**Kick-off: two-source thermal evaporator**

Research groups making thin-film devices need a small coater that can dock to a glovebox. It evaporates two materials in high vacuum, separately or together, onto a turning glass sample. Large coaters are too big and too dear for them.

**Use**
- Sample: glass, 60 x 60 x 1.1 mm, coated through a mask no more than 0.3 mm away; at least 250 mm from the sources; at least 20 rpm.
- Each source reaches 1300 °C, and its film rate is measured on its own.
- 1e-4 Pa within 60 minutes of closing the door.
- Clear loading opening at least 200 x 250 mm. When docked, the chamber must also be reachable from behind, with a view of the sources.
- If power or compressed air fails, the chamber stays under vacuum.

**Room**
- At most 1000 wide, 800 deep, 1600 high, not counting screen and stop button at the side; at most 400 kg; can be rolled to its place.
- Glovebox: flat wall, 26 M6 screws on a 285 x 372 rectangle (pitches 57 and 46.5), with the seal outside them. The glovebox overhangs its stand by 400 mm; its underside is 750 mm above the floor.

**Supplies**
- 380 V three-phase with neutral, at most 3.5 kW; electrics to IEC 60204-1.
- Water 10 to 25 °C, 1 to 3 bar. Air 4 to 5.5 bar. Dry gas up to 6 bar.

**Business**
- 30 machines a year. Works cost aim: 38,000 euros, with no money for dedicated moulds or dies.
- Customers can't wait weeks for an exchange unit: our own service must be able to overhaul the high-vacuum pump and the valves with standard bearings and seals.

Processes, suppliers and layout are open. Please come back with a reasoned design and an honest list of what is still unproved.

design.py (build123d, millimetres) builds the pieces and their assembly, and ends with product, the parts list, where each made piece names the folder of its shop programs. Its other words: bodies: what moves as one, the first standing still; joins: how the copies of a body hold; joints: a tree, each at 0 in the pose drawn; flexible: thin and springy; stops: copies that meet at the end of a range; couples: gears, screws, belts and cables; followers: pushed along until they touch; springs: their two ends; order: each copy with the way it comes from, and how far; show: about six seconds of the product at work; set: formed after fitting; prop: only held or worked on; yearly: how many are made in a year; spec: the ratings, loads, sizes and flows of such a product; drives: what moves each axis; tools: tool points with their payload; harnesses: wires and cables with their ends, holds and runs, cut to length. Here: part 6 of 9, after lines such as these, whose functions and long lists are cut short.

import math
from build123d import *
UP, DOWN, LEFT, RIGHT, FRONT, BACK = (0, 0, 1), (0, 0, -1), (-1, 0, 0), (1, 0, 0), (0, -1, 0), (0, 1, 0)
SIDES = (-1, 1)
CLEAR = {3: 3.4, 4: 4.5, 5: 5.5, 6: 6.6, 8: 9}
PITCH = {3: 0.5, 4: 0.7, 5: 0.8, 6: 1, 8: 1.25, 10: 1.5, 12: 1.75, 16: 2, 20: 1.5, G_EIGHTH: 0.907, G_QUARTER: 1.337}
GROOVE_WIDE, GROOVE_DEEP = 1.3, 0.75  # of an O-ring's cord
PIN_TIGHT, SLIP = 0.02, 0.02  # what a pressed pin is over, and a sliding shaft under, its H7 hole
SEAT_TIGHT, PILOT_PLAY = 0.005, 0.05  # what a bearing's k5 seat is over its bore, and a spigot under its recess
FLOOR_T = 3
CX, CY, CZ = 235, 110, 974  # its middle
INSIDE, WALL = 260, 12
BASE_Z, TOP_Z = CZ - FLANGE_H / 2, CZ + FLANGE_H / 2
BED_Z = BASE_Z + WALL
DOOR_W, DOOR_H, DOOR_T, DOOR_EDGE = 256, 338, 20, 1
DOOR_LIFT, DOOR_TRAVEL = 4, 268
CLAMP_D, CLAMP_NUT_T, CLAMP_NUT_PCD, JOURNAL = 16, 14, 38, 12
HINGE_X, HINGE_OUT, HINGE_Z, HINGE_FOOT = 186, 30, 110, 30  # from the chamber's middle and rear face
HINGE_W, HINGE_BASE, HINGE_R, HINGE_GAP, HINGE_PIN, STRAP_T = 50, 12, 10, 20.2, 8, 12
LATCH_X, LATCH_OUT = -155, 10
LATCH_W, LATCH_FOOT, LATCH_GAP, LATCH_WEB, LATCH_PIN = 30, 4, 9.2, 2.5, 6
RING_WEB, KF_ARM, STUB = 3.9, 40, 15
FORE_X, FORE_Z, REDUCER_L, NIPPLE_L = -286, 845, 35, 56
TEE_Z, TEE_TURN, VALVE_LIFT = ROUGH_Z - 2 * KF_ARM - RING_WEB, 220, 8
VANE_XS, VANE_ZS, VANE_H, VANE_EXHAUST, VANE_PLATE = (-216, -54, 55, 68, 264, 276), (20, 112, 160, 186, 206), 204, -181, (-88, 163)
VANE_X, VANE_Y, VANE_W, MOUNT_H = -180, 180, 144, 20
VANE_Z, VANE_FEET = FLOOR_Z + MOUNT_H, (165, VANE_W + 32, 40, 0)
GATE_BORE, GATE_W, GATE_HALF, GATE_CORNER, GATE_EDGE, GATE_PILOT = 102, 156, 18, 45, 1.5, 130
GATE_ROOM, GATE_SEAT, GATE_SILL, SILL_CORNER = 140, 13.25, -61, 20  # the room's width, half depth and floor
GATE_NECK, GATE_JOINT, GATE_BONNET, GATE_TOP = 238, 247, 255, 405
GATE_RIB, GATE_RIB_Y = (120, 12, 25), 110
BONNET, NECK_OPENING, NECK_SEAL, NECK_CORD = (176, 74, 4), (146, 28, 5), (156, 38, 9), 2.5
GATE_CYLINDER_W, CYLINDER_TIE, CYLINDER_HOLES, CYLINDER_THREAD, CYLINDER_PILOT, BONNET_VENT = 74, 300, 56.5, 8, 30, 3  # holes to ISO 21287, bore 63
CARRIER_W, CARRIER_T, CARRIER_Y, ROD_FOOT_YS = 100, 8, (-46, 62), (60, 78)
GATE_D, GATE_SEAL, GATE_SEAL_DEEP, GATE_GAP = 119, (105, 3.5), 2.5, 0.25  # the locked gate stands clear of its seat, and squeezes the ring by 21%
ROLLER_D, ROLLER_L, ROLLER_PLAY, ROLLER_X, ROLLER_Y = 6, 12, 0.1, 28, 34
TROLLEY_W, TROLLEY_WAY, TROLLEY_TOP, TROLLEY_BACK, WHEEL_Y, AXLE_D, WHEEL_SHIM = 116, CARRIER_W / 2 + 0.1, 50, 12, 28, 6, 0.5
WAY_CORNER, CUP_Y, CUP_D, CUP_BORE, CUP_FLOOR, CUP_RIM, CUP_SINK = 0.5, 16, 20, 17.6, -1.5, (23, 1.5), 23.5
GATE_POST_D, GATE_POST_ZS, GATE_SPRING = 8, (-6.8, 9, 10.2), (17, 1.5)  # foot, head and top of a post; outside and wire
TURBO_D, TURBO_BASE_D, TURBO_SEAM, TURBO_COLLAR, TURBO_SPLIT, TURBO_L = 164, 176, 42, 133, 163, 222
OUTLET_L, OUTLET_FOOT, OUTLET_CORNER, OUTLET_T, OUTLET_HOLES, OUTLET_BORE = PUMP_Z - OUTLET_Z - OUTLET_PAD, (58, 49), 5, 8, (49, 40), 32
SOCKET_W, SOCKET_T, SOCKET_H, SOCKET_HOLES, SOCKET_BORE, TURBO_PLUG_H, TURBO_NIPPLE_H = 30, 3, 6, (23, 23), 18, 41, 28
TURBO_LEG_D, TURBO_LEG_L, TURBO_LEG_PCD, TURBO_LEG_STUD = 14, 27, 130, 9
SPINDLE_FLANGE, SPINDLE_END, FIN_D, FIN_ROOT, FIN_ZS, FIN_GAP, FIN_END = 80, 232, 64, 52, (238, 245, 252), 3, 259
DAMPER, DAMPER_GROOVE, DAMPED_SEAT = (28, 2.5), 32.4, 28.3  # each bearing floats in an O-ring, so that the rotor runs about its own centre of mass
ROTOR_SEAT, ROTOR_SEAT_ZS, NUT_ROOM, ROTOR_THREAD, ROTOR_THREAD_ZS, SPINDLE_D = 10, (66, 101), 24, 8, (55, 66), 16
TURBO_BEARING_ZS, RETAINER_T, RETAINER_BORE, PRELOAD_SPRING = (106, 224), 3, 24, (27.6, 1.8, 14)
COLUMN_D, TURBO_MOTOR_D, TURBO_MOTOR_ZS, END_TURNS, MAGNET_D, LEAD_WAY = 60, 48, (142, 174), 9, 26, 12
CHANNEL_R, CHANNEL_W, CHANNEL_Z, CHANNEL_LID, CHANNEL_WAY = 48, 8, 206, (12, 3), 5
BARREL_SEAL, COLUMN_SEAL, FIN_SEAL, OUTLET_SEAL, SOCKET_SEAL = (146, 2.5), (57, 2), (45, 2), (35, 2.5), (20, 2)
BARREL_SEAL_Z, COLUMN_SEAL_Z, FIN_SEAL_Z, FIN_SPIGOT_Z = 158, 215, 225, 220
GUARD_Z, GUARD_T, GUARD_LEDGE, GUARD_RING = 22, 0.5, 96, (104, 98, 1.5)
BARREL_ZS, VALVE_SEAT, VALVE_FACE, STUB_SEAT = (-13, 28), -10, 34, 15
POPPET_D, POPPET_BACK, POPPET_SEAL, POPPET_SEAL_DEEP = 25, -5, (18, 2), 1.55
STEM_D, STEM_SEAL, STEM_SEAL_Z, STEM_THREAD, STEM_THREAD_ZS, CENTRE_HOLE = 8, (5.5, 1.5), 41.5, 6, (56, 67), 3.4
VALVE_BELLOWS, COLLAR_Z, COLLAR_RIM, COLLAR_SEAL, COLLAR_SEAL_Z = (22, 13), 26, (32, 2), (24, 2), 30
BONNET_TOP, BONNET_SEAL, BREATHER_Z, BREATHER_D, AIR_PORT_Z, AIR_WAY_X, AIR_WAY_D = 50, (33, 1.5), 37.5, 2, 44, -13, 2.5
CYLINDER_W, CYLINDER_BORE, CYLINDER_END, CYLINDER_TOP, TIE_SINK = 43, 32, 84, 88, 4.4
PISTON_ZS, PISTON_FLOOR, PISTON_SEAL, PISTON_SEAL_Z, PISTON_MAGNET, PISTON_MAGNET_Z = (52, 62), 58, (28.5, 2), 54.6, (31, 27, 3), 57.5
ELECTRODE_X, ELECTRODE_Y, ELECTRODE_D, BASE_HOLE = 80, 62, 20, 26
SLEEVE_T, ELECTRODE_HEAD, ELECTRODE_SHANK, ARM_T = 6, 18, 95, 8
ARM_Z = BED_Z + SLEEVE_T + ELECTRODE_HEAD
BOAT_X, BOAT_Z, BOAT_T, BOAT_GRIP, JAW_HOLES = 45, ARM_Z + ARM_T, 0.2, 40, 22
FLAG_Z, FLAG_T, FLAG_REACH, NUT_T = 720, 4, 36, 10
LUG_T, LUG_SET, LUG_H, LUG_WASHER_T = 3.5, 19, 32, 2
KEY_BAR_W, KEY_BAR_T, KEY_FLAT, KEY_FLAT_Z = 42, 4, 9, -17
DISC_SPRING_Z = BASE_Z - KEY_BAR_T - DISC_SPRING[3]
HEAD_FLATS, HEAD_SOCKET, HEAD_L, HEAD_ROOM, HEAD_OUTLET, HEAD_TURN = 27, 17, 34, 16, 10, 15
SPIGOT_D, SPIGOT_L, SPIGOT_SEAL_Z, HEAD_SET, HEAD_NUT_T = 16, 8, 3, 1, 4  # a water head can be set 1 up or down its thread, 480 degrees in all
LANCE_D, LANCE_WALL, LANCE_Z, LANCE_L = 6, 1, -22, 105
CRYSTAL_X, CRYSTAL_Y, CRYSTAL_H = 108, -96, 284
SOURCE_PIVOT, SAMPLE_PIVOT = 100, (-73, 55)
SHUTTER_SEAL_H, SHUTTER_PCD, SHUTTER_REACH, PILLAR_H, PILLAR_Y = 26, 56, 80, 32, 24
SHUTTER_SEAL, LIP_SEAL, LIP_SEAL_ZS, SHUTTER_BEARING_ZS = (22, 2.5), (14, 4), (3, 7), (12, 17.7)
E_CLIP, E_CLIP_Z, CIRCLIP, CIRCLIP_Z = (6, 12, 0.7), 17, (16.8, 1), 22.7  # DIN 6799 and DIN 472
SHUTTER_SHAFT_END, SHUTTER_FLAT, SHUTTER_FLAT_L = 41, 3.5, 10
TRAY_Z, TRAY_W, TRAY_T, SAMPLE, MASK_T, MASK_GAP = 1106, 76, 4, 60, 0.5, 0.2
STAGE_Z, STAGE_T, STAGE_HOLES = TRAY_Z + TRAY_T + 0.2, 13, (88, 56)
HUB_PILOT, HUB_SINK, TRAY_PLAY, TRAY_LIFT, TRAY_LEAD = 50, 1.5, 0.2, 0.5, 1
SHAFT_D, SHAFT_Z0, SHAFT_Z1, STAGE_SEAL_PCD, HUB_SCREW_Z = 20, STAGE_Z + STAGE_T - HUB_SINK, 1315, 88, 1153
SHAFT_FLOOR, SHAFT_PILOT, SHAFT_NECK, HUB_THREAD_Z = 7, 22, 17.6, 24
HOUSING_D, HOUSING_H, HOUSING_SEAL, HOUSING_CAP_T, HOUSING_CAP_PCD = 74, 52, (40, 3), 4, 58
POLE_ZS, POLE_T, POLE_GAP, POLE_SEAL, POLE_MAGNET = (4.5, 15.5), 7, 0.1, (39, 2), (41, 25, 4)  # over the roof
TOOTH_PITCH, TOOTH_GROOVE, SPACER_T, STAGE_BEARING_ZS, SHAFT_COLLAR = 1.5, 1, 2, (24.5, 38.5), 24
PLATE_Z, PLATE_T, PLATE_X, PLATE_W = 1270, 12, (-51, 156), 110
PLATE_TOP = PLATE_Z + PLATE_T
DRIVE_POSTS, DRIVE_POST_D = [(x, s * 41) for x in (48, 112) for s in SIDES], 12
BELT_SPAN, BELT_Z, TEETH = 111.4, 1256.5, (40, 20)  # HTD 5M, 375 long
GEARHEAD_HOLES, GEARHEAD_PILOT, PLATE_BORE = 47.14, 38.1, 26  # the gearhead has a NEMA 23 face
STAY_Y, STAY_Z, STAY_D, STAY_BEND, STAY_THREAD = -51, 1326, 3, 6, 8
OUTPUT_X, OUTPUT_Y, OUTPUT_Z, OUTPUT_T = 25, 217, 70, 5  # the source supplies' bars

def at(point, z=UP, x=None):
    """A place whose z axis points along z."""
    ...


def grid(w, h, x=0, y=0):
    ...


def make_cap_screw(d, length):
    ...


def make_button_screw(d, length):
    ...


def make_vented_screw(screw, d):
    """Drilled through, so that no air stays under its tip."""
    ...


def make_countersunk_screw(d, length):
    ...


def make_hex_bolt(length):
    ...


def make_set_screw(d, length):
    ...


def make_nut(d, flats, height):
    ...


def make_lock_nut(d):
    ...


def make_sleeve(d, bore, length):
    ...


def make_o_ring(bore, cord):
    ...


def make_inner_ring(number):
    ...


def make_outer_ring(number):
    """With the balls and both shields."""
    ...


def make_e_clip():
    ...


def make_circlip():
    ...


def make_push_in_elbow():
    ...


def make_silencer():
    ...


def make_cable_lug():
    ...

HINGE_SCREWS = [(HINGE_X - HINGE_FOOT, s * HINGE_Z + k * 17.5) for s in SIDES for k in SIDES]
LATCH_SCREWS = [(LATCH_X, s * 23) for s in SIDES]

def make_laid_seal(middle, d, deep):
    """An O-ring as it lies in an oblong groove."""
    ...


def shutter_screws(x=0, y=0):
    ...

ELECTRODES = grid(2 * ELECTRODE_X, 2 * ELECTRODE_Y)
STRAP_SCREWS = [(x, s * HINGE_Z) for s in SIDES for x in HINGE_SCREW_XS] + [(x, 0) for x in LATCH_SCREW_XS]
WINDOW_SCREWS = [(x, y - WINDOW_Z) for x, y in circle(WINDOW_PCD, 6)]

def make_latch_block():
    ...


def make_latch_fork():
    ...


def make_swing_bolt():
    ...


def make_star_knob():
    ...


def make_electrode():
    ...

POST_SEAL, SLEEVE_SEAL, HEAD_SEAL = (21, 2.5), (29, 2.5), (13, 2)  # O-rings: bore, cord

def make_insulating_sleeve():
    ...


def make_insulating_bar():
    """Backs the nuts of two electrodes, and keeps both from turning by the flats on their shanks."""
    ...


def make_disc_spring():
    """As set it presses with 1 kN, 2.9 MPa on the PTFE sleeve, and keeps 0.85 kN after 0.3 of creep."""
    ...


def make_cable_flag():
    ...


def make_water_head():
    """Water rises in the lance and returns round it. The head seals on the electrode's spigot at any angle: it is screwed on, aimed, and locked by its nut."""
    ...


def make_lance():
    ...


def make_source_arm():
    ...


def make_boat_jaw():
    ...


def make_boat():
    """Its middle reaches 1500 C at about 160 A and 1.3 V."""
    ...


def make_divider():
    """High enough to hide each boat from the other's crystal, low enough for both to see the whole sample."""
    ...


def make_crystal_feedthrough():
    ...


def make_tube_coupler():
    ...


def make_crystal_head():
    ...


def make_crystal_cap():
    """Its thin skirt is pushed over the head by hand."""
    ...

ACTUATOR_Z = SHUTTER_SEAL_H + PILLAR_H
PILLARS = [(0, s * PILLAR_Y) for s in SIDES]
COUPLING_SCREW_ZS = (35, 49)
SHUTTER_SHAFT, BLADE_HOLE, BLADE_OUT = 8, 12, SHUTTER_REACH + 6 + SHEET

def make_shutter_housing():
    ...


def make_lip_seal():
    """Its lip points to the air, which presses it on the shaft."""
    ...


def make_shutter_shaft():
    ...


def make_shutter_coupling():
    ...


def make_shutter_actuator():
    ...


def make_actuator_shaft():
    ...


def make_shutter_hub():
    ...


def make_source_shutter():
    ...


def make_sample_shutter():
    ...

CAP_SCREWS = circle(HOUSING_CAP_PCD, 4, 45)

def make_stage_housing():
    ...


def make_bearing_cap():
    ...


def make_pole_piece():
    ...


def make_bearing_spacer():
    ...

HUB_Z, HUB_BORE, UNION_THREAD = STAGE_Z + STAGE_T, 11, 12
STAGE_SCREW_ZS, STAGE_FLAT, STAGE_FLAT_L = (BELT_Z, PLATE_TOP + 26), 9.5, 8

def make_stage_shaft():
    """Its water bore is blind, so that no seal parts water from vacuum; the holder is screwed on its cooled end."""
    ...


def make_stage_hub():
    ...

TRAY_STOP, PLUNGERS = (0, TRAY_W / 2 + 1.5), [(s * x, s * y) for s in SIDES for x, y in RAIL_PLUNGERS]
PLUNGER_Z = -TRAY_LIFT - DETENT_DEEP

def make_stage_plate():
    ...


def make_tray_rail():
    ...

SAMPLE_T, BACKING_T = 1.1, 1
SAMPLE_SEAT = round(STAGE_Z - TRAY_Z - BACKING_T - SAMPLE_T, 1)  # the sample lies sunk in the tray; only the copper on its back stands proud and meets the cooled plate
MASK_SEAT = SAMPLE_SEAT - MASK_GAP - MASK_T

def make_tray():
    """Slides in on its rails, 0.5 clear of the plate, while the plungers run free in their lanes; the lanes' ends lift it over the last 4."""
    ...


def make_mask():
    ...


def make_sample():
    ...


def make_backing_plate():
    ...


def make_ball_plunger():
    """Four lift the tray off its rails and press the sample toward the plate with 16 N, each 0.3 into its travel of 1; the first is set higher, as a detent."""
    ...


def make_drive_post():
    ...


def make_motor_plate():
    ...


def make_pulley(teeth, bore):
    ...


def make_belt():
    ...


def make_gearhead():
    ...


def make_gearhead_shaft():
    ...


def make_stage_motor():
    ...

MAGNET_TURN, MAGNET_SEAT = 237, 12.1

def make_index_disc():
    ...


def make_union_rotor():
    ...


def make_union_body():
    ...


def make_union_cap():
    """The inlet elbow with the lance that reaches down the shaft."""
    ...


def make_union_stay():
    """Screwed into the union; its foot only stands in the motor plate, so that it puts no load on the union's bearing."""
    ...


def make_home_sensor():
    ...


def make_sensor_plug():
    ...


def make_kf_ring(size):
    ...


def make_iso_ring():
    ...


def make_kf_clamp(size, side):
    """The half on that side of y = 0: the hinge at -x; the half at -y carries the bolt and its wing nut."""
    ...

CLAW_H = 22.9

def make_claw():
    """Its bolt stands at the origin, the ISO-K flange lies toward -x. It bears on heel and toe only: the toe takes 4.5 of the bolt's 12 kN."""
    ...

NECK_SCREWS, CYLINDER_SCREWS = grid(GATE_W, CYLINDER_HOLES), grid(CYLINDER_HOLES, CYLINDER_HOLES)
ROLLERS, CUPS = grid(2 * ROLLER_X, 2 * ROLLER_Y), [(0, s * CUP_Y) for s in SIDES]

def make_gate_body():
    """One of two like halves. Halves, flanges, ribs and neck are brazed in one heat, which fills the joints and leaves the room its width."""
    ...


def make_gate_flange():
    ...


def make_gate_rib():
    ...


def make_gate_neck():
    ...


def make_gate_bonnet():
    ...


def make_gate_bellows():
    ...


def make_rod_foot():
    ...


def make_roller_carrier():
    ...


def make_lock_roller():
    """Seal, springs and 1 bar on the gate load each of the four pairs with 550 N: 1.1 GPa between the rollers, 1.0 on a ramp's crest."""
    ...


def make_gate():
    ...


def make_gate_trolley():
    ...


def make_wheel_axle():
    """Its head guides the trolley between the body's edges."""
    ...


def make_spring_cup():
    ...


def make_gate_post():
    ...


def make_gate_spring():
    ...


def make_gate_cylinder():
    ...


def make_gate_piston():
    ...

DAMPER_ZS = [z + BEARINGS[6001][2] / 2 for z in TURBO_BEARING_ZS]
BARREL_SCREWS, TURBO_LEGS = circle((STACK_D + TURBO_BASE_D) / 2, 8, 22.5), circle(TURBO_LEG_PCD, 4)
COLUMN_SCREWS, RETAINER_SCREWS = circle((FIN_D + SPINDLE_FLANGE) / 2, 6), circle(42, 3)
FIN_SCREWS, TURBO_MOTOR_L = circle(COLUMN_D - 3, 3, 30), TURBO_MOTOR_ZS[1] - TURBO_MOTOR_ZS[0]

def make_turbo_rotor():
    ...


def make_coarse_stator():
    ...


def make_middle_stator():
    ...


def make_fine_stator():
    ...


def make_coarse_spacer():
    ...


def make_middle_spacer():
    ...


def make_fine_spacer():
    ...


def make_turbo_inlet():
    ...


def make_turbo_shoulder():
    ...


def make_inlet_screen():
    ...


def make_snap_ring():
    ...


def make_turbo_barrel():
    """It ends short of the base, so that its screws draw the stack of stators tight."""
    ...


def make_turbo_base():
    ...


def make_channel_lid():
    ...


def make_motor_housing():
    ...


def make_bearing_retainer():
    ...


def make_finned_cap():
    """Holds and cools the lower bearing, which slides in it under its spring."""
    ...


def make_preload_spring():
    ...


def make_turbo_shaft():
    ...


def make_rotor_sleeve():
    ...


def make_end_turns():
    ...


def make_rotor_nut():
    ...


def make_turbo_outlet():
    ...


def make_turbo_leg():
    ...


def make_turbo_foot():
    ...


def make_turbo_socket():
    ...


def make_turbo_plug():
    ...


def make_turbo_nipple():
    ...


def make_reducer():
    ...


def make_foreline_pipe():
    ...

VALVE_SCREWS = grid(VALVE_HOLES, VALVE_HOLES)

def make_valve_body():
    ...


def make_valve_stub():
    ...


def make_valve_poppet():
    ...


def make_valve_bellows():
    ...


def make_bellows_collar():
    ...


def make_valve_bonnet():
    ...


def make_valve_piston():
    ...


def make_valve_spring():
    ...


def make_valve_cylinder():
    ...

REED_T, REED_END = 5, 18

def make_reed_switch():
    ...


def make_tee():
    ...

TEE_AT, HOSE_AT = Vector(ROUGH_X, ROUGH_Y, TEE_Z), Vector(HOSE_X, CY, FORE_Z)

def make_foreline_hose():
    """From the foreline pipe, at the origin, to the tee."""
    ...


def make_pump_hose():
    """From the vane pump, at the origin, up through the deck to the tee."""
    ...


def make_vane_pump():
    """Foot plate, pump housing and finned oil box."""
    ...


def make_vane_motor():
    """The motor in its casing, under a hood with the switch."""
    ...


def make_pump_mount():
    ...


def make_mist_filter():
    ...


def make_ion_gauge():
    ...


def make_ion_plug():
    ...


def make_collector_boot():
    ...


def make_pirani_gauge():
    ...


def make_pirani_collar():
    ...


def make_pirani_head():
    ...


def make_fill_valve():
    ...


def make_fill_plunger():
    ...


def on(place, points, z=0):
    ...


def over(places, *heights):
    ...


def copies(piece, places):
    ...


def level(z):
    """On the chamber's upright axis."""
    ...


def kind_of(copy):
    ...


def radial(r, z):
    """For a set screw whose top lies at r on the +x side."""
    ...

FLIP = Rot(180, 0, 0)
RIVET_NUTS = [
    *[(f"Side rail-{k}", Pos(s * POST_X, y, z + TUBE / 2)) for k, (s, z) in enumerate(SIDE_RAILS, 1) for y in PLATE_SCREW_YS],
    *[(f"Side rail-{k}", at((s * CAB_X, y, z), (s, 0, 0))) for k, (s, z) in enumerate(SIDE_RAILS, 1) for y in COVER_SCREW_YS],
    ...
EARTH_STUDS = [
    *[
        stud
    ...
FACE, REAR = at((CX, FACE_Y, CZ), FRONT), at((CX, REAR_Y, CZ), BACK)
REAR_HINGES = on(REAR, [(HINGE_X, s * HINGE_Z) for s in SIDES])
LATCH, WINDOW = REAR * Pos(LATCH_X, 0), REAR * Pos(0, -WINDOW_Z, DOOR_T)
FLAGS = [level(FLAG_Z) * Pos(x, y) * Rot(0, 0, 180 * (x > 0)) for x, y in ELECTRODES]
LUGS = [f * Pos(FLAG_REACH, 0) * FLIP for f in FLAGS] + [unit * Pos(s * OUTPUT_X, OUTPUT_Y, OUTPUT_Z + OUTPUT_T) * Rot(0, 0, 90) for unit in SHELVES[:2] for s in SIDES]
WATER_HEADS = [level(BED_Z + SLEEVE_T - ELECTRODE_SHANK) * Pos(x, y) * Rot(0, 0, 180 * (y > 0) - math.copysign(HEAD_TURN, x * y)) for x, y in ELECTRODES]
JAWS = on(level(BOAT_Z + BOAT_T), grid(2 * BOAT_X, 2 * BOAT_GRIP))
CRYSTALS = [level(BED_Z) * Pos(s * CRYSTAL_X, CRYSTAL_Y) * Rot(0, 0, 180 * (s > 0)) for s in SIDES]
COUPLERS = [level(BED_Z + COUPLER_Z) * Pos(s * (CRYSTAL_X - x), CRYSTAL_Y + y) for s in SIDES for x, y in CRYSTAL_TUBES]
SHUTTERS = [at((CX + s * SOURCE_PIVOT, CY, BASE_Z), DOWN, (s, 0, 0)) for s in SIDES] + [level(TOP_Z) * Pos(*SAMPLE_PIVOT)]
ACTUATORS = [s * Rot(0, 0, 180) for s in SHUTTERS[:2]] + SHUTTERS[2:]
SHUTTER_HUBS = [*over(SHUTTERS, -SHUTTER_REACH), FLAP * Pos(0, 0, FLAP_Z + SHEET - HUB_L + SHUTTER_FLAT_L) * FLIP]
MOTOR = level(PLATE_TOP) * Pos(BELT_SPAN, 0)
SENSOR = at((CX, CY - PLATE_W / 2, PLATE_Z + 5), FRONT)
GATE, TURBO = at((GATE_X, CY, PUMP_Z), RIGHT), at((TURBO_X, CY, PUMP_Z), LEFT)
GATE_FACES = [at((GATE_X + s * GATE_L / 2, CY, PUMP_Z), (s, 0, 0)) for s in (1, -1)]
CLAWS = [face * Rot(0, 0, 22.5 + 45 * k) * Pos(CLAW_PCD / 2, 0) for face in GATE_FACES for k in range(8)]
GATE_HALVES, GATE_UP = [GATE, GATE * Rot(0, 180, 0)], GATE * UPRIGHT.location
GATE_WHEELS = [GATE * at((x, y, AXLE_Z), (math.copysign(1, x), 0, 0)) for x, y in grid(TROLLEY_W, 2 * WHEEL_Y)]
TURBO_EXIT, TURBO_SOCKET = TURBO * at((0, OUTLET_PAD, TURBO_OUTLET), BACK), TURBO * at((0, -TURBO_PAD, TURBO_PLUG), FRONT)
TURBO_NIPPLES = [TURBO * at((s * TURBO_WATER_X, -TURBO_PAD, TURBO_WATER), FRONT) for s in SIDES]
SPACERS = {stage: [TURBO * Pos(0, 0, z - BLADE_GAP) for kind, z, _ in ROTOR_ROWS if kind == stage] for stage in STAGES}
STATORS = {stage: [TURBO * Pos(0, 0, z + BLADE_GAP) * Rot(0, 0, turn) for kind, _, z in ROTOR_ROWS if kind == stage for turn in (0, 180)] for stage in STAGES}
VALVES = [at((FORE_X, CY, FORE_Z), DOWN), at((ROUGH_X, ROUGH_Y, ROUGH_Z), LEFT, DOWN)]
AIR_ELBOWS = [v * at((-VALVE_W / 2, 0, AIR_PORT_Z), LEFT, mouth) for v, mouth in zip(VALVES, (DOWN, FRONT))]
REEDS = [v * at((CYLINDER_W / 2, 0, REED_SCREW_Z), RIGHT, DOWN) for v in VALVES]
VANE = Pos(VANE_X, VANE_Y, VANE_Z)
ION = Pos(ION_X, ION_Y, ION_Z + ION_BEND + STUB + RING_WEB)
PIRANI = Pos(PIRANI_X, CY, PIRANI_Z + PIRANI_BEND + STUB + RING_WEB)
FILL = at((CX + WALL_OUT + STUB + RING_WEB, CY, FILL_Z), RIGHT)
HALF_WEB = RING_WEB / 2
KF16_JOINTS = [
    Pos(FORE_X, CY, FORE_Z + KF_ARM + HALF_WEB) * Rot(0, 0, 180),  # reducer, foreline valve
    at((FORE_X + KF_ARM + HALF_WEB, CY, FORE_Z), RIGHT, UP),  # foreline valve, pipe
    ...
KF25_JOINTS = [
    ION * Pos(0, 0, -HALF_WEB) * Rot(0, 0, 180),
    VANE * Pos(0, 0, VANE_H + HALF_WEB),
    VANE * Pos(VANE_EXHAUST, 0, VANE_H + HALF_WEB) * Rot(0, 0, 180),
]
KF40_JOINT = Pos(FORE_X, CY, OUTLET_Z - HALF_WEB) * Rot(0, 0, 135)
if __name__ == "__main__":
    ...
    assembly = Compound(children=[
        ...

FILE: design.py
        *copies(make_sleeve(HINGE_PIN + PIN_TIGHT, 0, HINGE_W), [h * at((0, -HINGE_W / 2, HINGE_OUT), BACK) for h in REAR_HINGES]),  # Hinge pin
        *copies(make_cap_screw(6, 20), on(REAR, HINGE_SCREWS, HINGE_BASE) + on(REAR, STRAP_SCREWS, DOOR_T + STRAP_T)),  # Hinge screw
        LATCH * make_latch_block(),  # Latch block-1
        *copies(make_cap_screw(6, 12), on(REAR, LATCH_SCREWS, LATCH_FOOT)),  # Latch screw
        LATCH * at((0, -LATCH_W / 2, LATCH_OUT), BACK) * make_sleeve(LATCH_PIN + PIN_TIGHT, 0, LATCH_W),  # Latch pin-1
        LATCH * Pos(0, 0, DOOR_T) * make_latch_fork(),  # Latch fork-1
        LATCH * Pos(0, 0, LATCH_OUT) * make_swing_bolt(),  # Swing bolt-1
        LATCH * Pos(0, 0, DOOR_T + STRAP_T) * make_star_knob(),  # Star knob-1
        *copies(make_electrode(), on(level(BED_Z + SLEEVE_T), ELECTRODES)),  # Electrode
        *copies(make_o_ring(*POST_SEAL), on(level(BED_Z + SLEEVE_T - 0.625), ELECTRODES)),  # Electrode seal
        *copies(make_insulating_sleeve(), on(level(BED_Z), ELECTRODES)),  # Insulating sleeve
        *copies(make_o_ring(*SLEEVE_SEAL), on(level(BED_Z + 0.625), ELECTRODES) + [c * Pos(0, 0, 0.625) for c in CRYSTALS]),  # Sleeve seal
        *copies(make_insulating_bar(), on(level(BASE_Z - KEY_BAR_T), [(0, s * ELECTRODE_Y) for s in SIDES])),  # Insulating bar
        *copies(make_disc_spring(), on(level(DISC_SPRING_Z), ELECTRODES)),  # Disc spring
        *copies(make_nut(ELECTRODE_D, 27, NUT_T), [p for z in (DISC_SPRING_Z - NUT_T, FLAG_Z + FLAG_T, FLAG_Z - NUT_T) for p in on(level(z), ELECTRODES)]),  # Electrode nut
        *copies(make_cable_flag(), FLAGS),  # Cable flag
        *copies(make_cable_lug(), LUGS),  # Cable lug
        *copies(make_hex_bolt(20), [lug * FLIP * Pos(0, 0, t) for lug, t in zip(LUGS, 4 * [FLAG_T] + 4 * [OUTPUT_T])]),  # Lug bolt
        *copies(make_sleeve(18, 8.4, LUG_WASHER_T), [lug * Pos(0, 0, LUG_T) for lug in LUGS]),  # Lug washer
        *copies(make_nut(8, 13, 6.8), [lug * Pos(0, 0, LUG_T + LUG_WASHER_T) for lug in LUGS]),  # Lug nut
        *copies(make_water_head(), WATER_HEADS),  # Water head
        *copies(make_lance(), [h * Pos(0, 0, LANCE_Z) for h in WATER_HEADS]),  # Lance
        *copies(make_o_ring(*HEAD_SEAL), over(WATER_HEADS, SPIGOT_SEAL_Z)),  # Head seal
        *copies(make_nut(ELECTRODE_D, HEAD_FLATS, HEAD_NUT_T), over(WATER_HEADS, HEAD_SOCKET)),  # Head nut
        *copies(make_source_arm(), [level(ARM_Z + ARM_T / 2) * Pos(x, y) * Rot(180 * (y < 0), 180 * (x < 0), 0) for x, y in ELECTRODES]),  # Source arm
        *copies(make_vented_screw(make_cap_screw(8, 20), 8), on(level(BOAT_Z), ELECTRODES)),  # Source arm screw
        *copies(make_boat(), on(level(BOAT_Z), [(s * BOAT_X, 0) for s in SIDES])),  # Boat
        *copies(make_boat_jaw(), JAWS),  # Boat jaw
        *copies(make_cap_screw(5, 12), [j * Pos(s * JAW_HOLES / 2, 0, 5) for j in JAWS for s in SIDES]),  # Jaw screw
        level(BED_Z) * make_divider(),  # Divider-1
        *copies(make_crystal_feedthrough(), CRYSTALS),  # Crystal feedthrough
        *copies(make_crystal_head(), CRYSTALS),  # Crystal head
        *copies(make_sleeve(14, 0, 0.3), [c * Pos(34, 0, CRYSTAL_H - 4.8) for c in CRYSTALS]),  # Crystal
        *copies(make_crystal_cap(), [c * Pos(34, 0, CRYSTAL_H - 6) for c in CRYSTALS]),  # Crystal cap
        *copies(make_nut(25.4, 32, 8), [c * Pos(0, 0, -WALL - 8) for c in CRYSTALS]),  # Crystal nut
        *copies(make_tube_coupler(), COUPLERS),  # Tube coupler
        *copies(make_shutter_housing(), SHUTTERS),  # Shutter feedthrough
        *copies(make_lip_seal(), over(SHUTTERS, *LIP_SEAL_ZS)),  # Lip seal
        *copies(make_outer_ring(688), over(SHUTTERS, *SHUTTER_BEARING_ZS)),  # Shutter bearing
        *copies(make_inner_ring(688), over(SHUTTERS, *SHUTTER_BEARING_ZS)),  # Shutter race
        *copies(make_e_clip(), over(SHUTTERS, E_CLIP_Z)),  # Shaft clip
        *copies(make_circlip(), over(SHUTTERS, CIRCLIP_Z)),  # Bore clip
        *copies(make_shutter_shaft(), SHUTTERS),  # Shutter shaft
        *copies(make_o_ring(*SHUTTER_SEAL), [s * Pos(0, 0, 0.625) for s in SHUTTERS]),  # Shutter seal
        *copies(make_cap_screw(5, 25), [p for s in SHUTTERS for p in on(s, shutter_screws(), 19)] + on(REAR, WINDOW_SCREWS, DOOR_T + 16)),  # Feedthrough screw
        *copies(make_shutter_coupling(), SHUTTERS),  # Shutter coupling
        *copies(make_sleeve(8, CLEAR[4], PILLAR_H), [p for s in SHUTTERS for p in on(s, PILLARS, SHUTTER_SEAL_H)]),  # Actuator pillar
        *copies(make_shutter_actuator(), ACTUATORS),  # Shutter actuator
        *copies(make_actuator_shaft(), SHUTTERS),  # Actuator shaft
        *copies(make_cap_screw(4, 45), [p for s in SHUTTERS for p in on(s, PILLARS, ACTUATOR_Z + 4)]),  # Actuator screw
        *copies(make_shutter_hub(), SHUTTER_HUBS),  # Shutter hub
        *copies(make_set_screw(4, 6), [hub * radial(SHUTTER_FLAT + 6, 5) for hub in SHUTTER_HUBS] + [s * radial(r, z) for s in SHUTTERS for r, z in zip((9.5, 8.5), COUPLING_SCREW_ZS)]),  # Hub screw
        *copies(make_source_shutter(), [s * Pos(0, 0, -BLADE_OUT) * Rot(0, 0, 180) for s in SHUTTERS[:2]]),  # Source shutter
        SHUTTERS[2] * at((0, 0, -BLADE_OUT), UP, -Vector(SAMPLE_PIVOT)) * make_sample_shutter(),  # Sample shutter-1
        level(TOP_Z) * make_stage_housing(),  # Stage feedthrough-1
        *copies(make_pole_piece(), over([level(TOP_Z)], *POLE_ZS)),  # Pole piece
        *copies(make_o_ring(*POLE_SEAL), over([level(TOP_Z + POLE_T / 2)], *POLE_ZS)),  # Pole seal
        level(TOP_Z + POLE_ZS[0] + POLE_T) * make_sleeve(*POLE_MAGNET),  # Pole magnet-1
        *copies(make_bearing_spacer(), over([level(TOP_Z - SPACER_T)], *STAGE_BEARING_ZS)),  # Bearing spacer
        *copies(make_outer_ring(6004), over([level(TOP_Z)], *STAGE_BEARING_ZS)),  # Stage bearing
        *copies(make_inner_ring(6004), over([level(TOP_Z)], *STAGE_BEARING_ZS)),  # Stage race
        level(TOP_Z) * make_bearing_cap(),  # Bearing cap-1
        *copies(make_countersunk_screw(4, 12), on(level(TOP_Z + HOUSING_H + HOUSING_CAP_T), CAP_SCREWS)),  # Bearing cap screw
        level(TOP_Z) * make_stage_shaft(),  # Stage shaft-1
        level(TOP_Z + 0.75) * make_o_ring(*HOUSING_SEAL),  # Stage seal-1
        level(HUB_Z) * make_stage_hub(),  # Stage hub-1
        level(STAGE_Z) * make_stage_plate(),  # Stage plate-1
        *copies(make_tray_rail(), [level(TRAY_Z) * Rot(0, 0, a) for a in (0, 180)]),  # Tray rail
        *copies(make_cap_screw(4, 20), on(level(HUB_Z), grid(*STAGE_HOLES))),  # Tray rail screw
        level(TRAY_Z) * Pos(*TRAY_STOP) * make_sleeve(3 + PIN_TIGHT, 0, 16),  # Tray stop-1
        *copies(make_ball_plunger(), on(level(TRAY_Z - TRAY_LIFT), PLUNGERS[:1]) + on(level(TRAY_Z + PLUNGER_Z), PLUNGERS[1:])),  # Ball plunger
        level(TRAY_Z) * make_tray(),  # Tray-1
        level(TRAY_Z + MASK_SEAT) * make_mask(),  # Mask-1
        level(TRAY_Z + SAMPLE_SEAT) * make_sample(),  # Sample-1
        level(STAGE_Z - BACKING_T) * make_backing_plate(),  # Backing plate-1
        *copies(make_set_screw(5, 8), [level(HUB_SCREW_Z) * radial(SHAFT_NECK / 2 + 8, 0)] + [level(z) * radial(STAGE_FLAT + 8, 0) for z in STAGE_SCREW_ZS] + [MOTOR * radial(13.5, BELT_Z - PLATE_TOP)]),  # Stage set screw
        *copies(make_drive_post(), on(level(TOP_Z), DRIVE_POSTS)),  # Drive post
        level(PLATE_Z) * make_motor_plate(),  # Motor plate-1
        *copies(make_button_screw(6, 20), on(level(PLATE_TOP), DRIVE_POSTS)),  # Motor plate screw
        level(BELT_Z) * make_pulley(TEETH[0], SHAFT_D),  # Stage pulley-1
        level(BELT_Z) * Pos(BELT_SPAN, 0) * make_pulley(TEETH[1], 12),  # Motor pulley-1
        level(BELT_Z) * make_belt(),  # Belt-1
        MOTOR * make_gearhead(),  # Gearhead-1
        MOTOR * make_gearhead_shaft(),  # Gearhead shaft-1
        MOTOR * make_stage_motor(),  # Stage motor-1
        *copies(make_button_screw(4, 12), on(MOTOR, grid(GEARHEAD_HOLES, GEARHEAD_HOLES), 5)),  # Gearhead screw
        level(PLATE_TOP) * make_index_disc(),  # Index disc-1
        level(PLATE_TOP + 10) * Rot(0, 0, MAGNET_TURN) * radial(44, 0) * make_sleeve(12, 0, 3),  # Index magnet-1
        level(SHAFT_Z1) * make_union_rotor(),  # Union rotor-1
        level(SHAFT_Z1) * make_union_body(),  # Union body-1
        level(SHAFT_Z1) * make_union_cap(),  # Union cap-1

        level(PLATE_Z) * Pos(0, STAY_Y) * make_union_stay(),  # Union stay-1
        SENSOR * make_home_sensor(),  # Home sensor-1
        SENSOR * make_sensor_plug(),  # Sensor plug-1
        *copies(make_cap_screw(3, 16), on(SENSOR, [(s * 6.5, 0) for s in SIDES], 10)),  # Sensor screw
        *copies(make_gate_body(), GATE_HALVES),  # Gate body
        *copies(make_gate_flange(), GATE_HALVES),  # Gate flange
        *copies(make_gate_rib(), [half * Pos(0, GATE_RIB_Y, GATE_HALF + GATE_RIB[2] / 2) for half in GATE_HALVES]),  # Gate rib
        GATE_UP * Pos(0, 0, GATE_NECK) * make_gate_neck(),  # Gate neck-1
        GATE_UP * Pos(0, 0, GATE_JOINT) * make_laid_seal(NECK_SEAL, NECK_CORD, GROOVE_DEEP * NECK_CORD),  # Neck seal-1
        GATE_UP * Pos(0, 0, GATE_JOINT) * make_gate_bonnet(),  # Gate bonnet-1
        *copies(make_cap_screw(6, 16), [p * FLIP for p in on(GATE_UP, NECK_SCREWS, GATE_NECK)]),  # Neck screw
        GATE * make_gate_cylinder(),  # Gate cylinder-1
        GATE * make_gate_piston(),  # Gate piston-1
        *copies(make_cap_screw(CYLINDER_THREAD, 30), [p * FLIP for p in on(GATE_UP, CYLINDER_SCREWS, GATE_NECK)]),  # Cylinder screw
        GATE_UP * Pos(0, 0, ROD_FOOT_YS[1]) * make_gate_bellows(),  # Gate bellows-1
        GATE_UP * make_rod_foot(),  # Rod foot-1
        GATE * make_roller_carrier(),  # Roller carrier-1
        *copies(make_lock_roller(), [p for s in SIDES for p in on(GATE, ROLLERS, s * ROLLER_D / 2)]),  # Lock roller
        GATE * make_gate_trolley(),  # Gate trolley-1
        *copies(make_wheel_axle(), GATE_WHEELS),  # Wheel axle
        *copies(make_sleeve(14, 10, WHEEL_SHIM), GATE_WHEELS),  # Wheel shim
        *copies(make_outer_ring(6000), over(GATE_WHEELS, WHEEL_SHIM)),  # Gate wheel
        *copies(make_inner_ring(6000), over(GATE_WHEELS, WHEEL_SHIM)),  # Wheel race
        *copies(make_spring_cup(), on(GATE, CUPS)),  # Spring cup
        *copies(make_gate_spring(), on(GATE, CUPS, CUP_FLOOR)),  # Gate spring
        *copies(make_gate_post(), on(GATE, CUPS)),  # Gate post
        *copies(make_vented_screw(make_countersunk_screw(3, 20), 3), on(GATE, CUPS, GATE_POST_ZS[2])),  # Gate post screw
        GATE * make_gate(),  # Gate-1
        GATE * Pos(0, 0, GATE_GAP - GATE_SEAT + GATE_SEAL_DEEP - GATE_SEAL[1] / 2) * make_o_ring(*GATE_SEAL),  # Gate seal-1
        *copies(make_iso_ring(), [f * Pos(0, 0, HALF_WEB) for f in GATE_FACES]),  # ISO ring
        *copies(make_o_ring(107, 5.3), [f * Pos(0, 0, HALF_WEB) for f in GATE_FACES]),  # ISO seal
        *copies(make_claw(), CLAWS),  # Claw
        *copies(make_hex_bolt(35), [c * Pos(0, 0, CLAW_H) for c in CLAWS]),  # Claw bolt
        TURBO * make_turbo_inlet(),  # Turbo inlet-1
        TURBO * Pos(0, 0, GUARD_Z) * make_inlet_screen(),  # Inlet screen-1
        TURBO * Pos(0, 0, GUARD_Z - GUARD_RING[2]) * make_snap_ring(),  # Screen clip-1
        TURBO * make_turbo_shoulder(),  # Turbo shoulder-1
        TURBO * make_turbo_barrel(),  # Turbo barrel-1
        TURBO * make_turbo_base(),  # Turbo base-1
        TURBO * Pos(0, 0, TURBO_L - CHANNEL_LID[1]) * make_channel_lid(),  # Channel lid-1
        TURBO * Pos(0, 0, BARREL_SEAL_Z) * make_o_ring(*BARREL_SEAL),  # Barrel seal-1
        *copies(make_cap_screw(6, 70), on(TURBO, BARREL_SCREWS, TURBO_L)),  # Barrel screw
        *copies(make_coarse_stator(), STATORS["coarse"]),  # Coarse stator
        *copies(make_middle_stator(), STATORS["middle"]),  # Middle stator
        *copies(make_fine_stator(), STATORS["fine"]),  # Fine stator
        *copies(make_coarse_spacer(), SPACERS["coarse"]),  # Coarse spacer
        *copies(make_middle_spacer(), SPACERS["middle"]),  # Middle spacer
        *copies(make_fine_spacer(), SPACERS["fine"]),  # Fine spacer
        TURBO * make_turbo_rotor(),  # Turbo rotor-1
        TURBO * make_turbo_shaft(),  # Turbo shaft-1
        TURBO * Pos(0, 0, ROTOR_SEAT_ZS[0]) * FLIP * make_rotor_nut(),  # Rotor nut-1
        TURBO * Pos(0, 0, ROTOR_SEAT_ZS[1]) * make_rotor_sleeve(),  # Rotor sleeve-1
        *copies(make_outer_ring(6001), over([TURBO], *TURBO_BEARING_ZS)),  # Turbo bearing
        *copies(make_o_ring(*DAMPER), over([TURBO], *DAMPER_ZS)),  # Damper ring
        *copies(make_inner_ring(6001), over([TURBO], *TURBO_BEARING_ZS)),  # Turbo race
        TURBO * make_motor_housing(),  # Motor housing-1
        TURBO * Pos(0, 0, COLUMN_SEAL_Z) * make_o_ring(*COLUMN_SEAL),  # Housing seal-1
        *copies(make_cap_screw(4, 20), on(TURBO, COLUMN_SCREWS, SPINDLE_END)),  # Housing screw
        TURBO * Pos(0, 0, TURBO_MOTOR_ZS[0]) * make_sleeve(TURBO_MOTOR_D - PILOT_PLAY, MAGNET_D + 1, TURBO_MOTOR_L),  # Turbo motor-1
        *copies(make_end_turns(), [TURBO * at((0, 0, z), side) for z, side in zip(TURBO_MOTOR_ZS, (DOWN, UP))]),  # Motor winding
        TURBO * Pos(0, 0, TURBO_MOTOR_ZS[0]) * make_sleeve(MAGNET_D, SPINDLE_D, TURBO_MOTOR_L),  # Motor magnet-1
        TURBO * Pos(0, 0, TURBO_BEARING_ZS[0]) * FLIP * make_bearing_retainer(),  # Bearing retainer-1
        *copies(make_countersunk_screw(3, 10), on(TURBO * Pos(0, 0, TURBO_BEARING_ZS[0]) * FLIP, RETAINER_SCREWS, RETAINER_T)),  # Retainer screw
        TURBO * Pos(0, 0, SPINDLE_END) * make_preload_spring(),  # Preload spring-1
        TURBO * make_finned_cap(),  # Finned cap-1
        TURBO * Pos(0, 0, FIN_SEAL_Z) * make_o_ring(*FIN_SEAL),  # Finned cap seal-1
        *copies(make_button_screw(3, 35), on(TURBO, FIN_SCREWS, FIN_END)),  # Finned cap screw
        TURBO_EXIT * make_turbo_outlet(),  # Turbo outlet-1
        TURBO_EXIT * Pos(0, 0, OUTLET_SEAL[1] / 4) * make_o_ring(*OUTLET_SEAL),  # Outlet seal-1
        *copies(make_button_screw(4, 16), on(TURBO_EXIT, grid(*OUTLET_HOLES), OUTLET_T)),  # Outlet screw
        *copies(make_turbo_leg(), on(TURBO, TURBO_LEGS, TURBO_L)),  # Turbo leg
        *copies(make_turbo_foot(), on(TURBO, TURBO_LEGS, TURBO_L + TURBO_LEG_L)),  # Turbo foot
        TURBO_SOCKET * make_turbo_socket(),  # Turbo socket-1
        TURBO_SOCKET * Pos(0, 0, SOCKET_SEAL[1] / 4) * make_o_ring(*SOCKET_SEAL),  # Socket seal-1
        *copies(make_button_screw(3, 10), on(TURBO_SOCKET, grid(*SOCKET_HOLES), SOCKET_T) + over(REEDS, REED_T)),  # Socket screw
        TURBO_SOCKET * Pos(0, 0, SOCKET_H) * make_turbo_plug(),  # Turbo plug-1
        *copies(make_turbo_nipple(), TURBO_NIPPLES),  # Turbo nipple
        Pos(FORE_X, CY, FORE_Z + KF_ARM + RING_WEB) * make_reducer(),  # Reducer-1
        at((FORE_X + KF_ARM + RING_WEB, CY, FORE_Z), RIGHT) * make_foreline_pipe(),  # Foreline pipe-1
        *copies(make_valve_body(), VALVES),  # Valve body
        *copies(make_valve_stub(), [v * at((KF_ARM, 0, 0), LEFT) for v in VALVES]),  # Valve stub
        *copies(make_valve_poppet(), VALVES),  # Valve poppet
        *copies(make_o_ring(*POPPET_SEAL), over(VALVES, VALVE_SEAT + POPPET_SEAL_DEEP - POPPET_SEAL[1] / 2)),  # Poppet seal
        *copies(make_o_ring(*STEM_SEAL), over(VALVES, STEM_SEAL_Z)),  # Stem seal
        *copies(make_valve_bellows(), over(VALVES, POPPET_BACK)),  # Valve bellows
        *copies(make_bellows_collar(), VALVES),  # Bellows collar
        *copies(make_o_ring(*COLLAR_SEAL), over(VALVES, COLLAR_SEAL_Z)),  # Collar seal
        *copies(make_valve_bonnet(), VALVES),  # Valve bonnet
        *copies(make_o_ring(*BONNET_SEAL), over(VALVES, BONNET_TOP - BONNET_SEAL[1] / 4)),  # Bonnet seal
        *copies(make_valve_piston(), VALVES),  # Valve piston
        *copies(make_o_ring(*PISTON_SEAL), over(VALVES, PISTON_SEAL_Z)),  # Piston seal
        *copies(make_sleeve(*PISTON_MAGNET), over(VALVES, PISTON_MAGNET_Z)),  # Piston magnet
        *copies(make_lock_nut(STEM_THREAD), over(VALVES, PISTON_FLOOR)),  # Piston nut
        *copies(make_valve_spring(), over(VALVES, PISTON_FLOOR)),  # Valve spring
        *copies(make_valve_cylinder(), VALVES),  # Valve cylinder
        *copies(make_cap_screw(4, 55), [p for v in VALVES for p in on(v, VALVE_SCREWS, CYLINDER_TOP - TIE_SINK)]),  # Valve screw
        *copies(make_silencer(), over(VALVES, CYLINDER_TOP)),  # Silencer
        *copies(make_push_in_elbow(), AIR_ELBOWS),  # Air elbow
        *copies(make_reed_switch(), REEDS),  # Reed switch
        Pos(TEE_AT) * Rot(0, 0, TEE_TURN) * make_tee(),  # Tee-1
        Pos(HOSE_AT) * make_foreline_hose(),  # Foreline hose-1
        VANE * Pos(0, 0, VANE_H + RING_WEB) * make_pump_hose(),  # Pump hose-1
        VANE * make_vane_pump(),  # Vane pump-1
        VANE * make_vane_motor(),  # Vane motor-1
        *copies(make_pump_mount(), on(VANE, grid(*VANE_FEET), -MOUNT_H)),  # Pump mount
        *copies(make_lock_nut(8), [p * FLIP for p in on(VANE, grid(*VANE_FEET), -MOUNT_H - FLOOR_T)]),  # Mount nut
        *copies(make_hex_bolt(16), on(VANE, grid(*VANE_FEET), 8)),  # Pump screw
        VANE * Pos(VANE_EXHAUST, 0, VANE_H + RING_WEB) * make_mist_filter(),  # Mist filter-1
        ION * make_ion_gauge(),  # Ion gauge-1
        ION * make_ion_plug(),  # Ion plug-1
        ION * make_collector_boot(),  # Collector boot-1
        PIRANI * make_pirani_gauge(),  # Pirani gauge-1
        PIRANI * make_pirani_collar(),  # Pirani collar-1
        PIRANI * make_pirani_head(),  # Pirani head-1
        FILL * make_fill_valve(),  # Fill valve-1
        FILL * make_fill_plunger(),  # Fill plunger-1
        *copies(make_kf_ring(16), KF16_JOINTS),  # KF16 ring
        *copies(make_o_ring(18, 5), KF16_JOINTS),  # KF16 seal
        *copies(make_kf_clamp(16, -1), KF16_JOINTS),  # KF16 clamp
        *copies(make_kf_clamp(16, 1), KF16_JOINTS),  # KF16 clamp back
        *copies(make_kf_ring(25), KF25_JOINTS),  # KF25 ring
        *copies(make_o_ring(27, 5), KF25_JOINTS),  # KF25 seal
        *copies(make_kf_clamp(25, -1), KF25_JOINTS),  # KF25 clamp
        *copies(make_kf_clamp(25, 1), KF25_JOINTS),  # KF25 clamp back
        KF40_JOINT * make_kf_ring(40),  # KF40 ring-1
        KF40_JOINT * make_o_ring(42, 5),  # KF40 seal-1
        KF40_JOINT * make_kf_clamp(40, -1),  # KF40 clamp-1
        KF40_JOINT * make_kf_clamp(40, 1),  # KF40 clamp back-1
    ])

STEEL, DC01, GALVANISED = "mild steel S235", "steel DC01", "galvanised steel DX51D"
INOX, HARD_INOX, ALU, HARD_ALU = "stainless steel 304", "stainless steel 440C", "aluminium 6061-T6", "aluminium 7075-T6"
TRACK_INOX, MAGNETIC_INOX, SHAFT_INOX, BELLOWS_INOX = "stainless steel 420", "stainless steel 430", "stainless steel 17-4PH", "stainless steel 316"
COPPER, BRASS, BRONZE, FKM = "copper OFHC", "brass C360", "bronze CuSn12", "rubber FKM"
WHITE, BLACK, SATIN, PTFE_WHITE = "#ececee paint", "black anodised", "#dededf anodised", "white plastic"
POLISHED, GROUND, ZINC = "polished stainless", "ground steel", "zinc steel"

FOOT = "levelling foot M12, base 76, 500 kg"
CASTOR = "low swivel castor 52 x 34, plate 68, 150 kg"
CABINET_HINGE = "weld-on butt hinge 60, pin 2.5"
FOOT_LOCK = "set screw with brass tip M5 x 12, socket 2.5"
STOP = "emergency stop box 68, 2 NC, 24 V"
SCREEN_ARM = "monitor arm with friction torque hinges, VESA 75, 8 kg"
TOUCH = "touch screen terminal 10 inch, 24 V 9 W"
ISOLATOR = "main switch 3-pole 400 V 25 A with N and PE terminals, centre mount"
GUIDEWAY = "profile rail and carriage 15, cut to 328"
CRYSTAL = "water-cooled quartz crystal sensor 6 MHz on a 1 inch bolt feedthrough"
ACTUATOR = "vane rotary air actuator 20 with set stops and switches, 0.8 N m at 5 bar"
GEAR_MOTOR = "stepper motor 56, 24 V 2.8 A 0.5 N m, with planetary gearbox 10:1"
UNION = "two-way rotary water union G1/4 with lance"
HOME = "Hall proximity sensor 24 V with plug"
GATE_CYLINDER = "compact air cylinder 63 x 120 with long rod 12, spanner flats 10 and position switch"
TURBO_MOTOR = "frameless brushless motor 48 x 32 for vacuum, 48 V 250 W, 36000 rpm, with speed sensor and thermistor"
SPINDLE_BEARING = "high-speed ball bearing 6001, 12 x 28 x 8, with ceramic balls and vacuum grease, 60000 rpm"
TURBO_CONNECTOR = "hermetic flange socket M23, 8 pins, with plug"
VANE_PUMP = "two-stage rotary vane pump 16 m3/h, KF25, 230 V 550 W"
ION_GAUGE = "hot-cathode ion gauge KF25 with plug"
PIRANI_GAUGE = "Pirani gauge KF16 with plug"
FILL_VALVE = "solenoid gas valve KF16, 24 V 5 W"
RING, WING_CLAMP = "%s seal carrier with FKM O-ring", "%s swing clamp with long bolt and wing nut"


def made(folder, material, finish="stainless", threads=()):
    return {"folder": folder, "material": material, "finish": finish, **({"threads": threads} if threads else {})}


def bought(name, material, finish, grams, threads=()):
    return {"bought": name, "material": material, "finish": finish, "grams": grams, **({"threads": threads} if threads else {})}


def standard(name):
    return {"bought": name, "material": INOX, "finish": "stainless"}


def grooved_pin(d, length):
    # three ridges over half its length lock it in the hole; it is drawn plain and tight
    return bought(f"grooved pin ISO 8745 {d} x {length}", INOX, "stainless", round(0.0062 * d * d * length, 1))


def locking_set_screw(d, length):
    return bought(f"set screw with knurled cup point M{d} x {length}", INOX, "stainless", round(0.004 * d * d * length, 1), thread(d, (0, 0, 0), (0, 0, -length), male=True))


def o_ring(bore, cord):
    return bought(f"O-ring {bore} x {cord} FKM", FKM, "black rubber", round(0.0046 * (bore + cord) * cord**2, 1))


def thread(d, start, end, male=False, pitch=None):
    return [{"male": male, "d": d, "pitch": pitch or PITCH[d], "from": start, "to": end}]


def tapped(d, points, z0, z1):
    return [t for x, y in points for t in thread(d, (x, y, z0), (x, y, z1))]


def pipe_thread(d, z0, z1, male=True):
    return thread(d, (0, 0, z0), (0, 0, z1), male)


def vented(kind, d, length, grams):
    return bought(f"vented {kind} screw M{d} x {length}, vacuum-cleaned", INOX, "stainless", grams, thread(d, (0, 0, 0), (0, 0, -length), male=True))


def each(name, last, first=1):
    return [f"{name}-{k}" for k in range(first, last + 1)]


def nth(k, *names):
    return [f"{name}-{k}" for name in names]


def spot(place, *point):
    return tuple((place * Pos(*point)).position) if point else tuple(place.position)


def way(place, direction=UP):
    return tuple((place * Pos(direction)).position - place.position)


def put(names, side=None, travel=60):
    return {"put": [names] if isinstance(names, str) else names, **({"from": side, "travel": travel} if side else {})}


def lead(names, *path):
    return {**put(names), "path": path}


def closed(size, *numbers):
    """The halves of KF clamps close from both sides."""
    joints = {"KF16": KF16_JOINTS, "KF25": KF25_JOINTS, "KF40": [KF40_JOINT]}[size]
    return [put(f"{size} {half}-{k}", way(joints[k - 1], side), 21) for k in numbers for half, side in (("clamp back", BACK), ("clamp", FRONT))]


def group(name, *steps):
    return {"group": name, "steps": steps}


def ring(size, k, side, travel=20):
    return put(nth(k, f"{size} ring", f"{size} seal"), side, travel)


def nuts_in(*names):
    return [put(f"Rivet nut-{k}", way(place), 20) for k, (copy, place) in enumerate(RIVET_NUTS, 1) if kind_of(copy) in names]


def studs_on(*names):
    return [put(f"{piece}-{k}", way(place), 30) for k, (copy, place) in enumerate(EARTH_STUDS, 1) if kind_of(copy) in names for piece in ("Earth stud", "Earth nut")]


def joint(name, kind, parent, body, point, axis, span=None, **more):
    return {"name": name, "type": kind, "on": parent, "moves": body, "at": point, "axis": axis, **({"range": span} if span else {}), **more}


def pairs(how, firsts, seconds):
    return [[a, b, how] for a in firsts for b in seconds]


SHUTTER_NAMES = ("left shutter", "right shutter", "sample shutter")
VALVE_NAMES = ("foreline", "roughing")
BLADES = ("Source shutter-1", "Source shutter-2", "Sample shutter-1")
WHEEL_TURN = 360 * DOOR_LIFT / PITCH[CLAMP_D]

KF_ENDS = {
    "KF16": [
        ("Reducer-1", "Valve body-1"), ("Valve stub-1", "Foreline pipe-1"), ("Foreline pipe-1", "Foreline hose-1"),
        ("Wall stub-1", "Valve body-2"), ("Valve stub-2", "Tee-1"), ("Tee-1", "Foreline hose-1"), ("Tee-1", "Pump hose-1"),
        ("Pirani stub-1", "Pirani gauge-1"), ("Wall stub-2", "Fill valve-1"),
    ],
    "KF25": [("Ion stub-1", "Ion gauge-1"), ("Vane pump-1", "Pump hose-1"), ("Vane pump-1", "Mist filter-1")],
    "KF40": [("Turbo outlet-1", "Reducer-1")],
}

BODIES = {
    "frame": [],  # with the castors, which swivel and roll, and the feet, which screw up and down
    "hanger": [*nth(1, "Hanger", "Guide carriage", "Carriage plate", "Screw bush", "Thrust washer"), *each("Carriage screw", 4), *each("Hanger screw", 4), *each("Ball bush", 2), *each("Bush screw", 8)],
    "front door": ["Front door-1", "Clamp nut-1", *each("Flange screw", 4), *each("Guide pin", 2), *each("Door handle", 2), *each("Handle screw", 4)],
    "handwheel": nth(1, "Clamp screw", "Handwheel", "Handwheel screw"),
    "rear door": [*nth(1, "Rear door", "Window seal", "Window", "Window cushion", "Window ring", "Latch fork", "Shield glass", "Door liner"), *each("Shield screw", 4), *each("Feedthrough screw", 18, 13), *each("Hinge strap", 2), *each("Hinge screw", 10, 5), *each("Liner spacer", 10, 9), *each("Liner screw", 10, 9)],
    "window shutter": ["Window spindle-1", "Window shutter-1", *nth(4, "Shutter hub", "Hub screw"), *each("Spindle seal", 2)],
    "swing bolt": ["Swing bolt-1"],
    "star knob": ["Star knob-1"],
    "stage": [
        *nth(1, "Stage shaft", "Stage hub", "Stage plate", "Tray stop", "Stage pulley", "Index disc", "Index magnet", "Union rotor"),
        *each("Tray rail", 2), *each("Ball plunger", 4), *each("Tray rail screw", 4), *each("Stage set screw", 3), *each("Stage race", 2),
    ],
    "stage motor": ["Gearhead shaft-1", "Motor pulley-1", "Stage set screw-4"],
    "tray": nth(1, "Tray", "Mask", "Sample", "Backing plate"),
    **{
        name: [*nth(k, "Shutter shaft", "Shaft clip", "Shutter coupling", "Actuator shaft", "Shutter hub", "Hub screw"), BLADES[k - 1], *each("Hub screw", 2 * k + 4, 2 * k + 3), *each("Shutter race", 2 * k, 2 * k - 1)]
        for k, name in enumerate(SHUTTER_NAMES, 1)
    },
    # The rollers turn and shift in the carrier's pockets, and the trolley's wheels turn on their races
    "gate carrier": [*nth(1, "Gate piston", "Rod foot", "Gate bellows", "Roller carrier"), *each("Lock roller", 2 * len(ROLLERS))],
    "gate trolley": ["Gate trolley-1", *each("Spring cup", 2), *each("Gate spring", 2), *[copy for k in range(1, 5) for copy in nth(k, "Wheel axle", "Wheel shim", "Gate wheel", "Wheel race")]],
    "gate": ["Gate-1", "Gate seal-1", *each("Gate post", 2), *each("Gate post screw", 2)],
    "turbo rotor": [*nth(1, "Turbo rotor", "Turbo shaft", "Rotor nut", "Rotor sleeve", "Motor magnet"), *each("Turbo race", 2)],
    **{f"{name} poppet": nth(k, "Valve poppet", "Poppet seal", "Stem seal", "Valve piston", "Piston seal", "Piston magnet", "Piston nut") for k, name in enumerate(VALVE_NAMES, 1)},
    "fill plunger": ["Fill plunger-1"],
    "left door": ["Left door-1", "Door magnet-1", *each("Door leaf", 2), *nth(2, "Earth stud", "Earth nut")],
    "right door": ["Right door-1", *each("Door leaf", 4, 3), *nth(4, "Earth stud", "Earth nut")],
    "arm": ["Arm link-1"],
    "screen": [*nth(1, "Arm head", "Screen case", "Screen back", "Touch panel", "Touch glass"), *each("Arm head screw", 4), *each("Screen standoff", 4), *each("Case screw", 8, 5), *each("Screen grommet", 2), *each("Panel clip", 4)],
    "stop button": ["Stop button-1"],
    "isolator knob": ["Isolator knob-1"],
}

JOINS = [
    # the frame, MIG-welded
    *pairs("weld", ["Post-1", "Post-2"], each("Side rail", 2)),
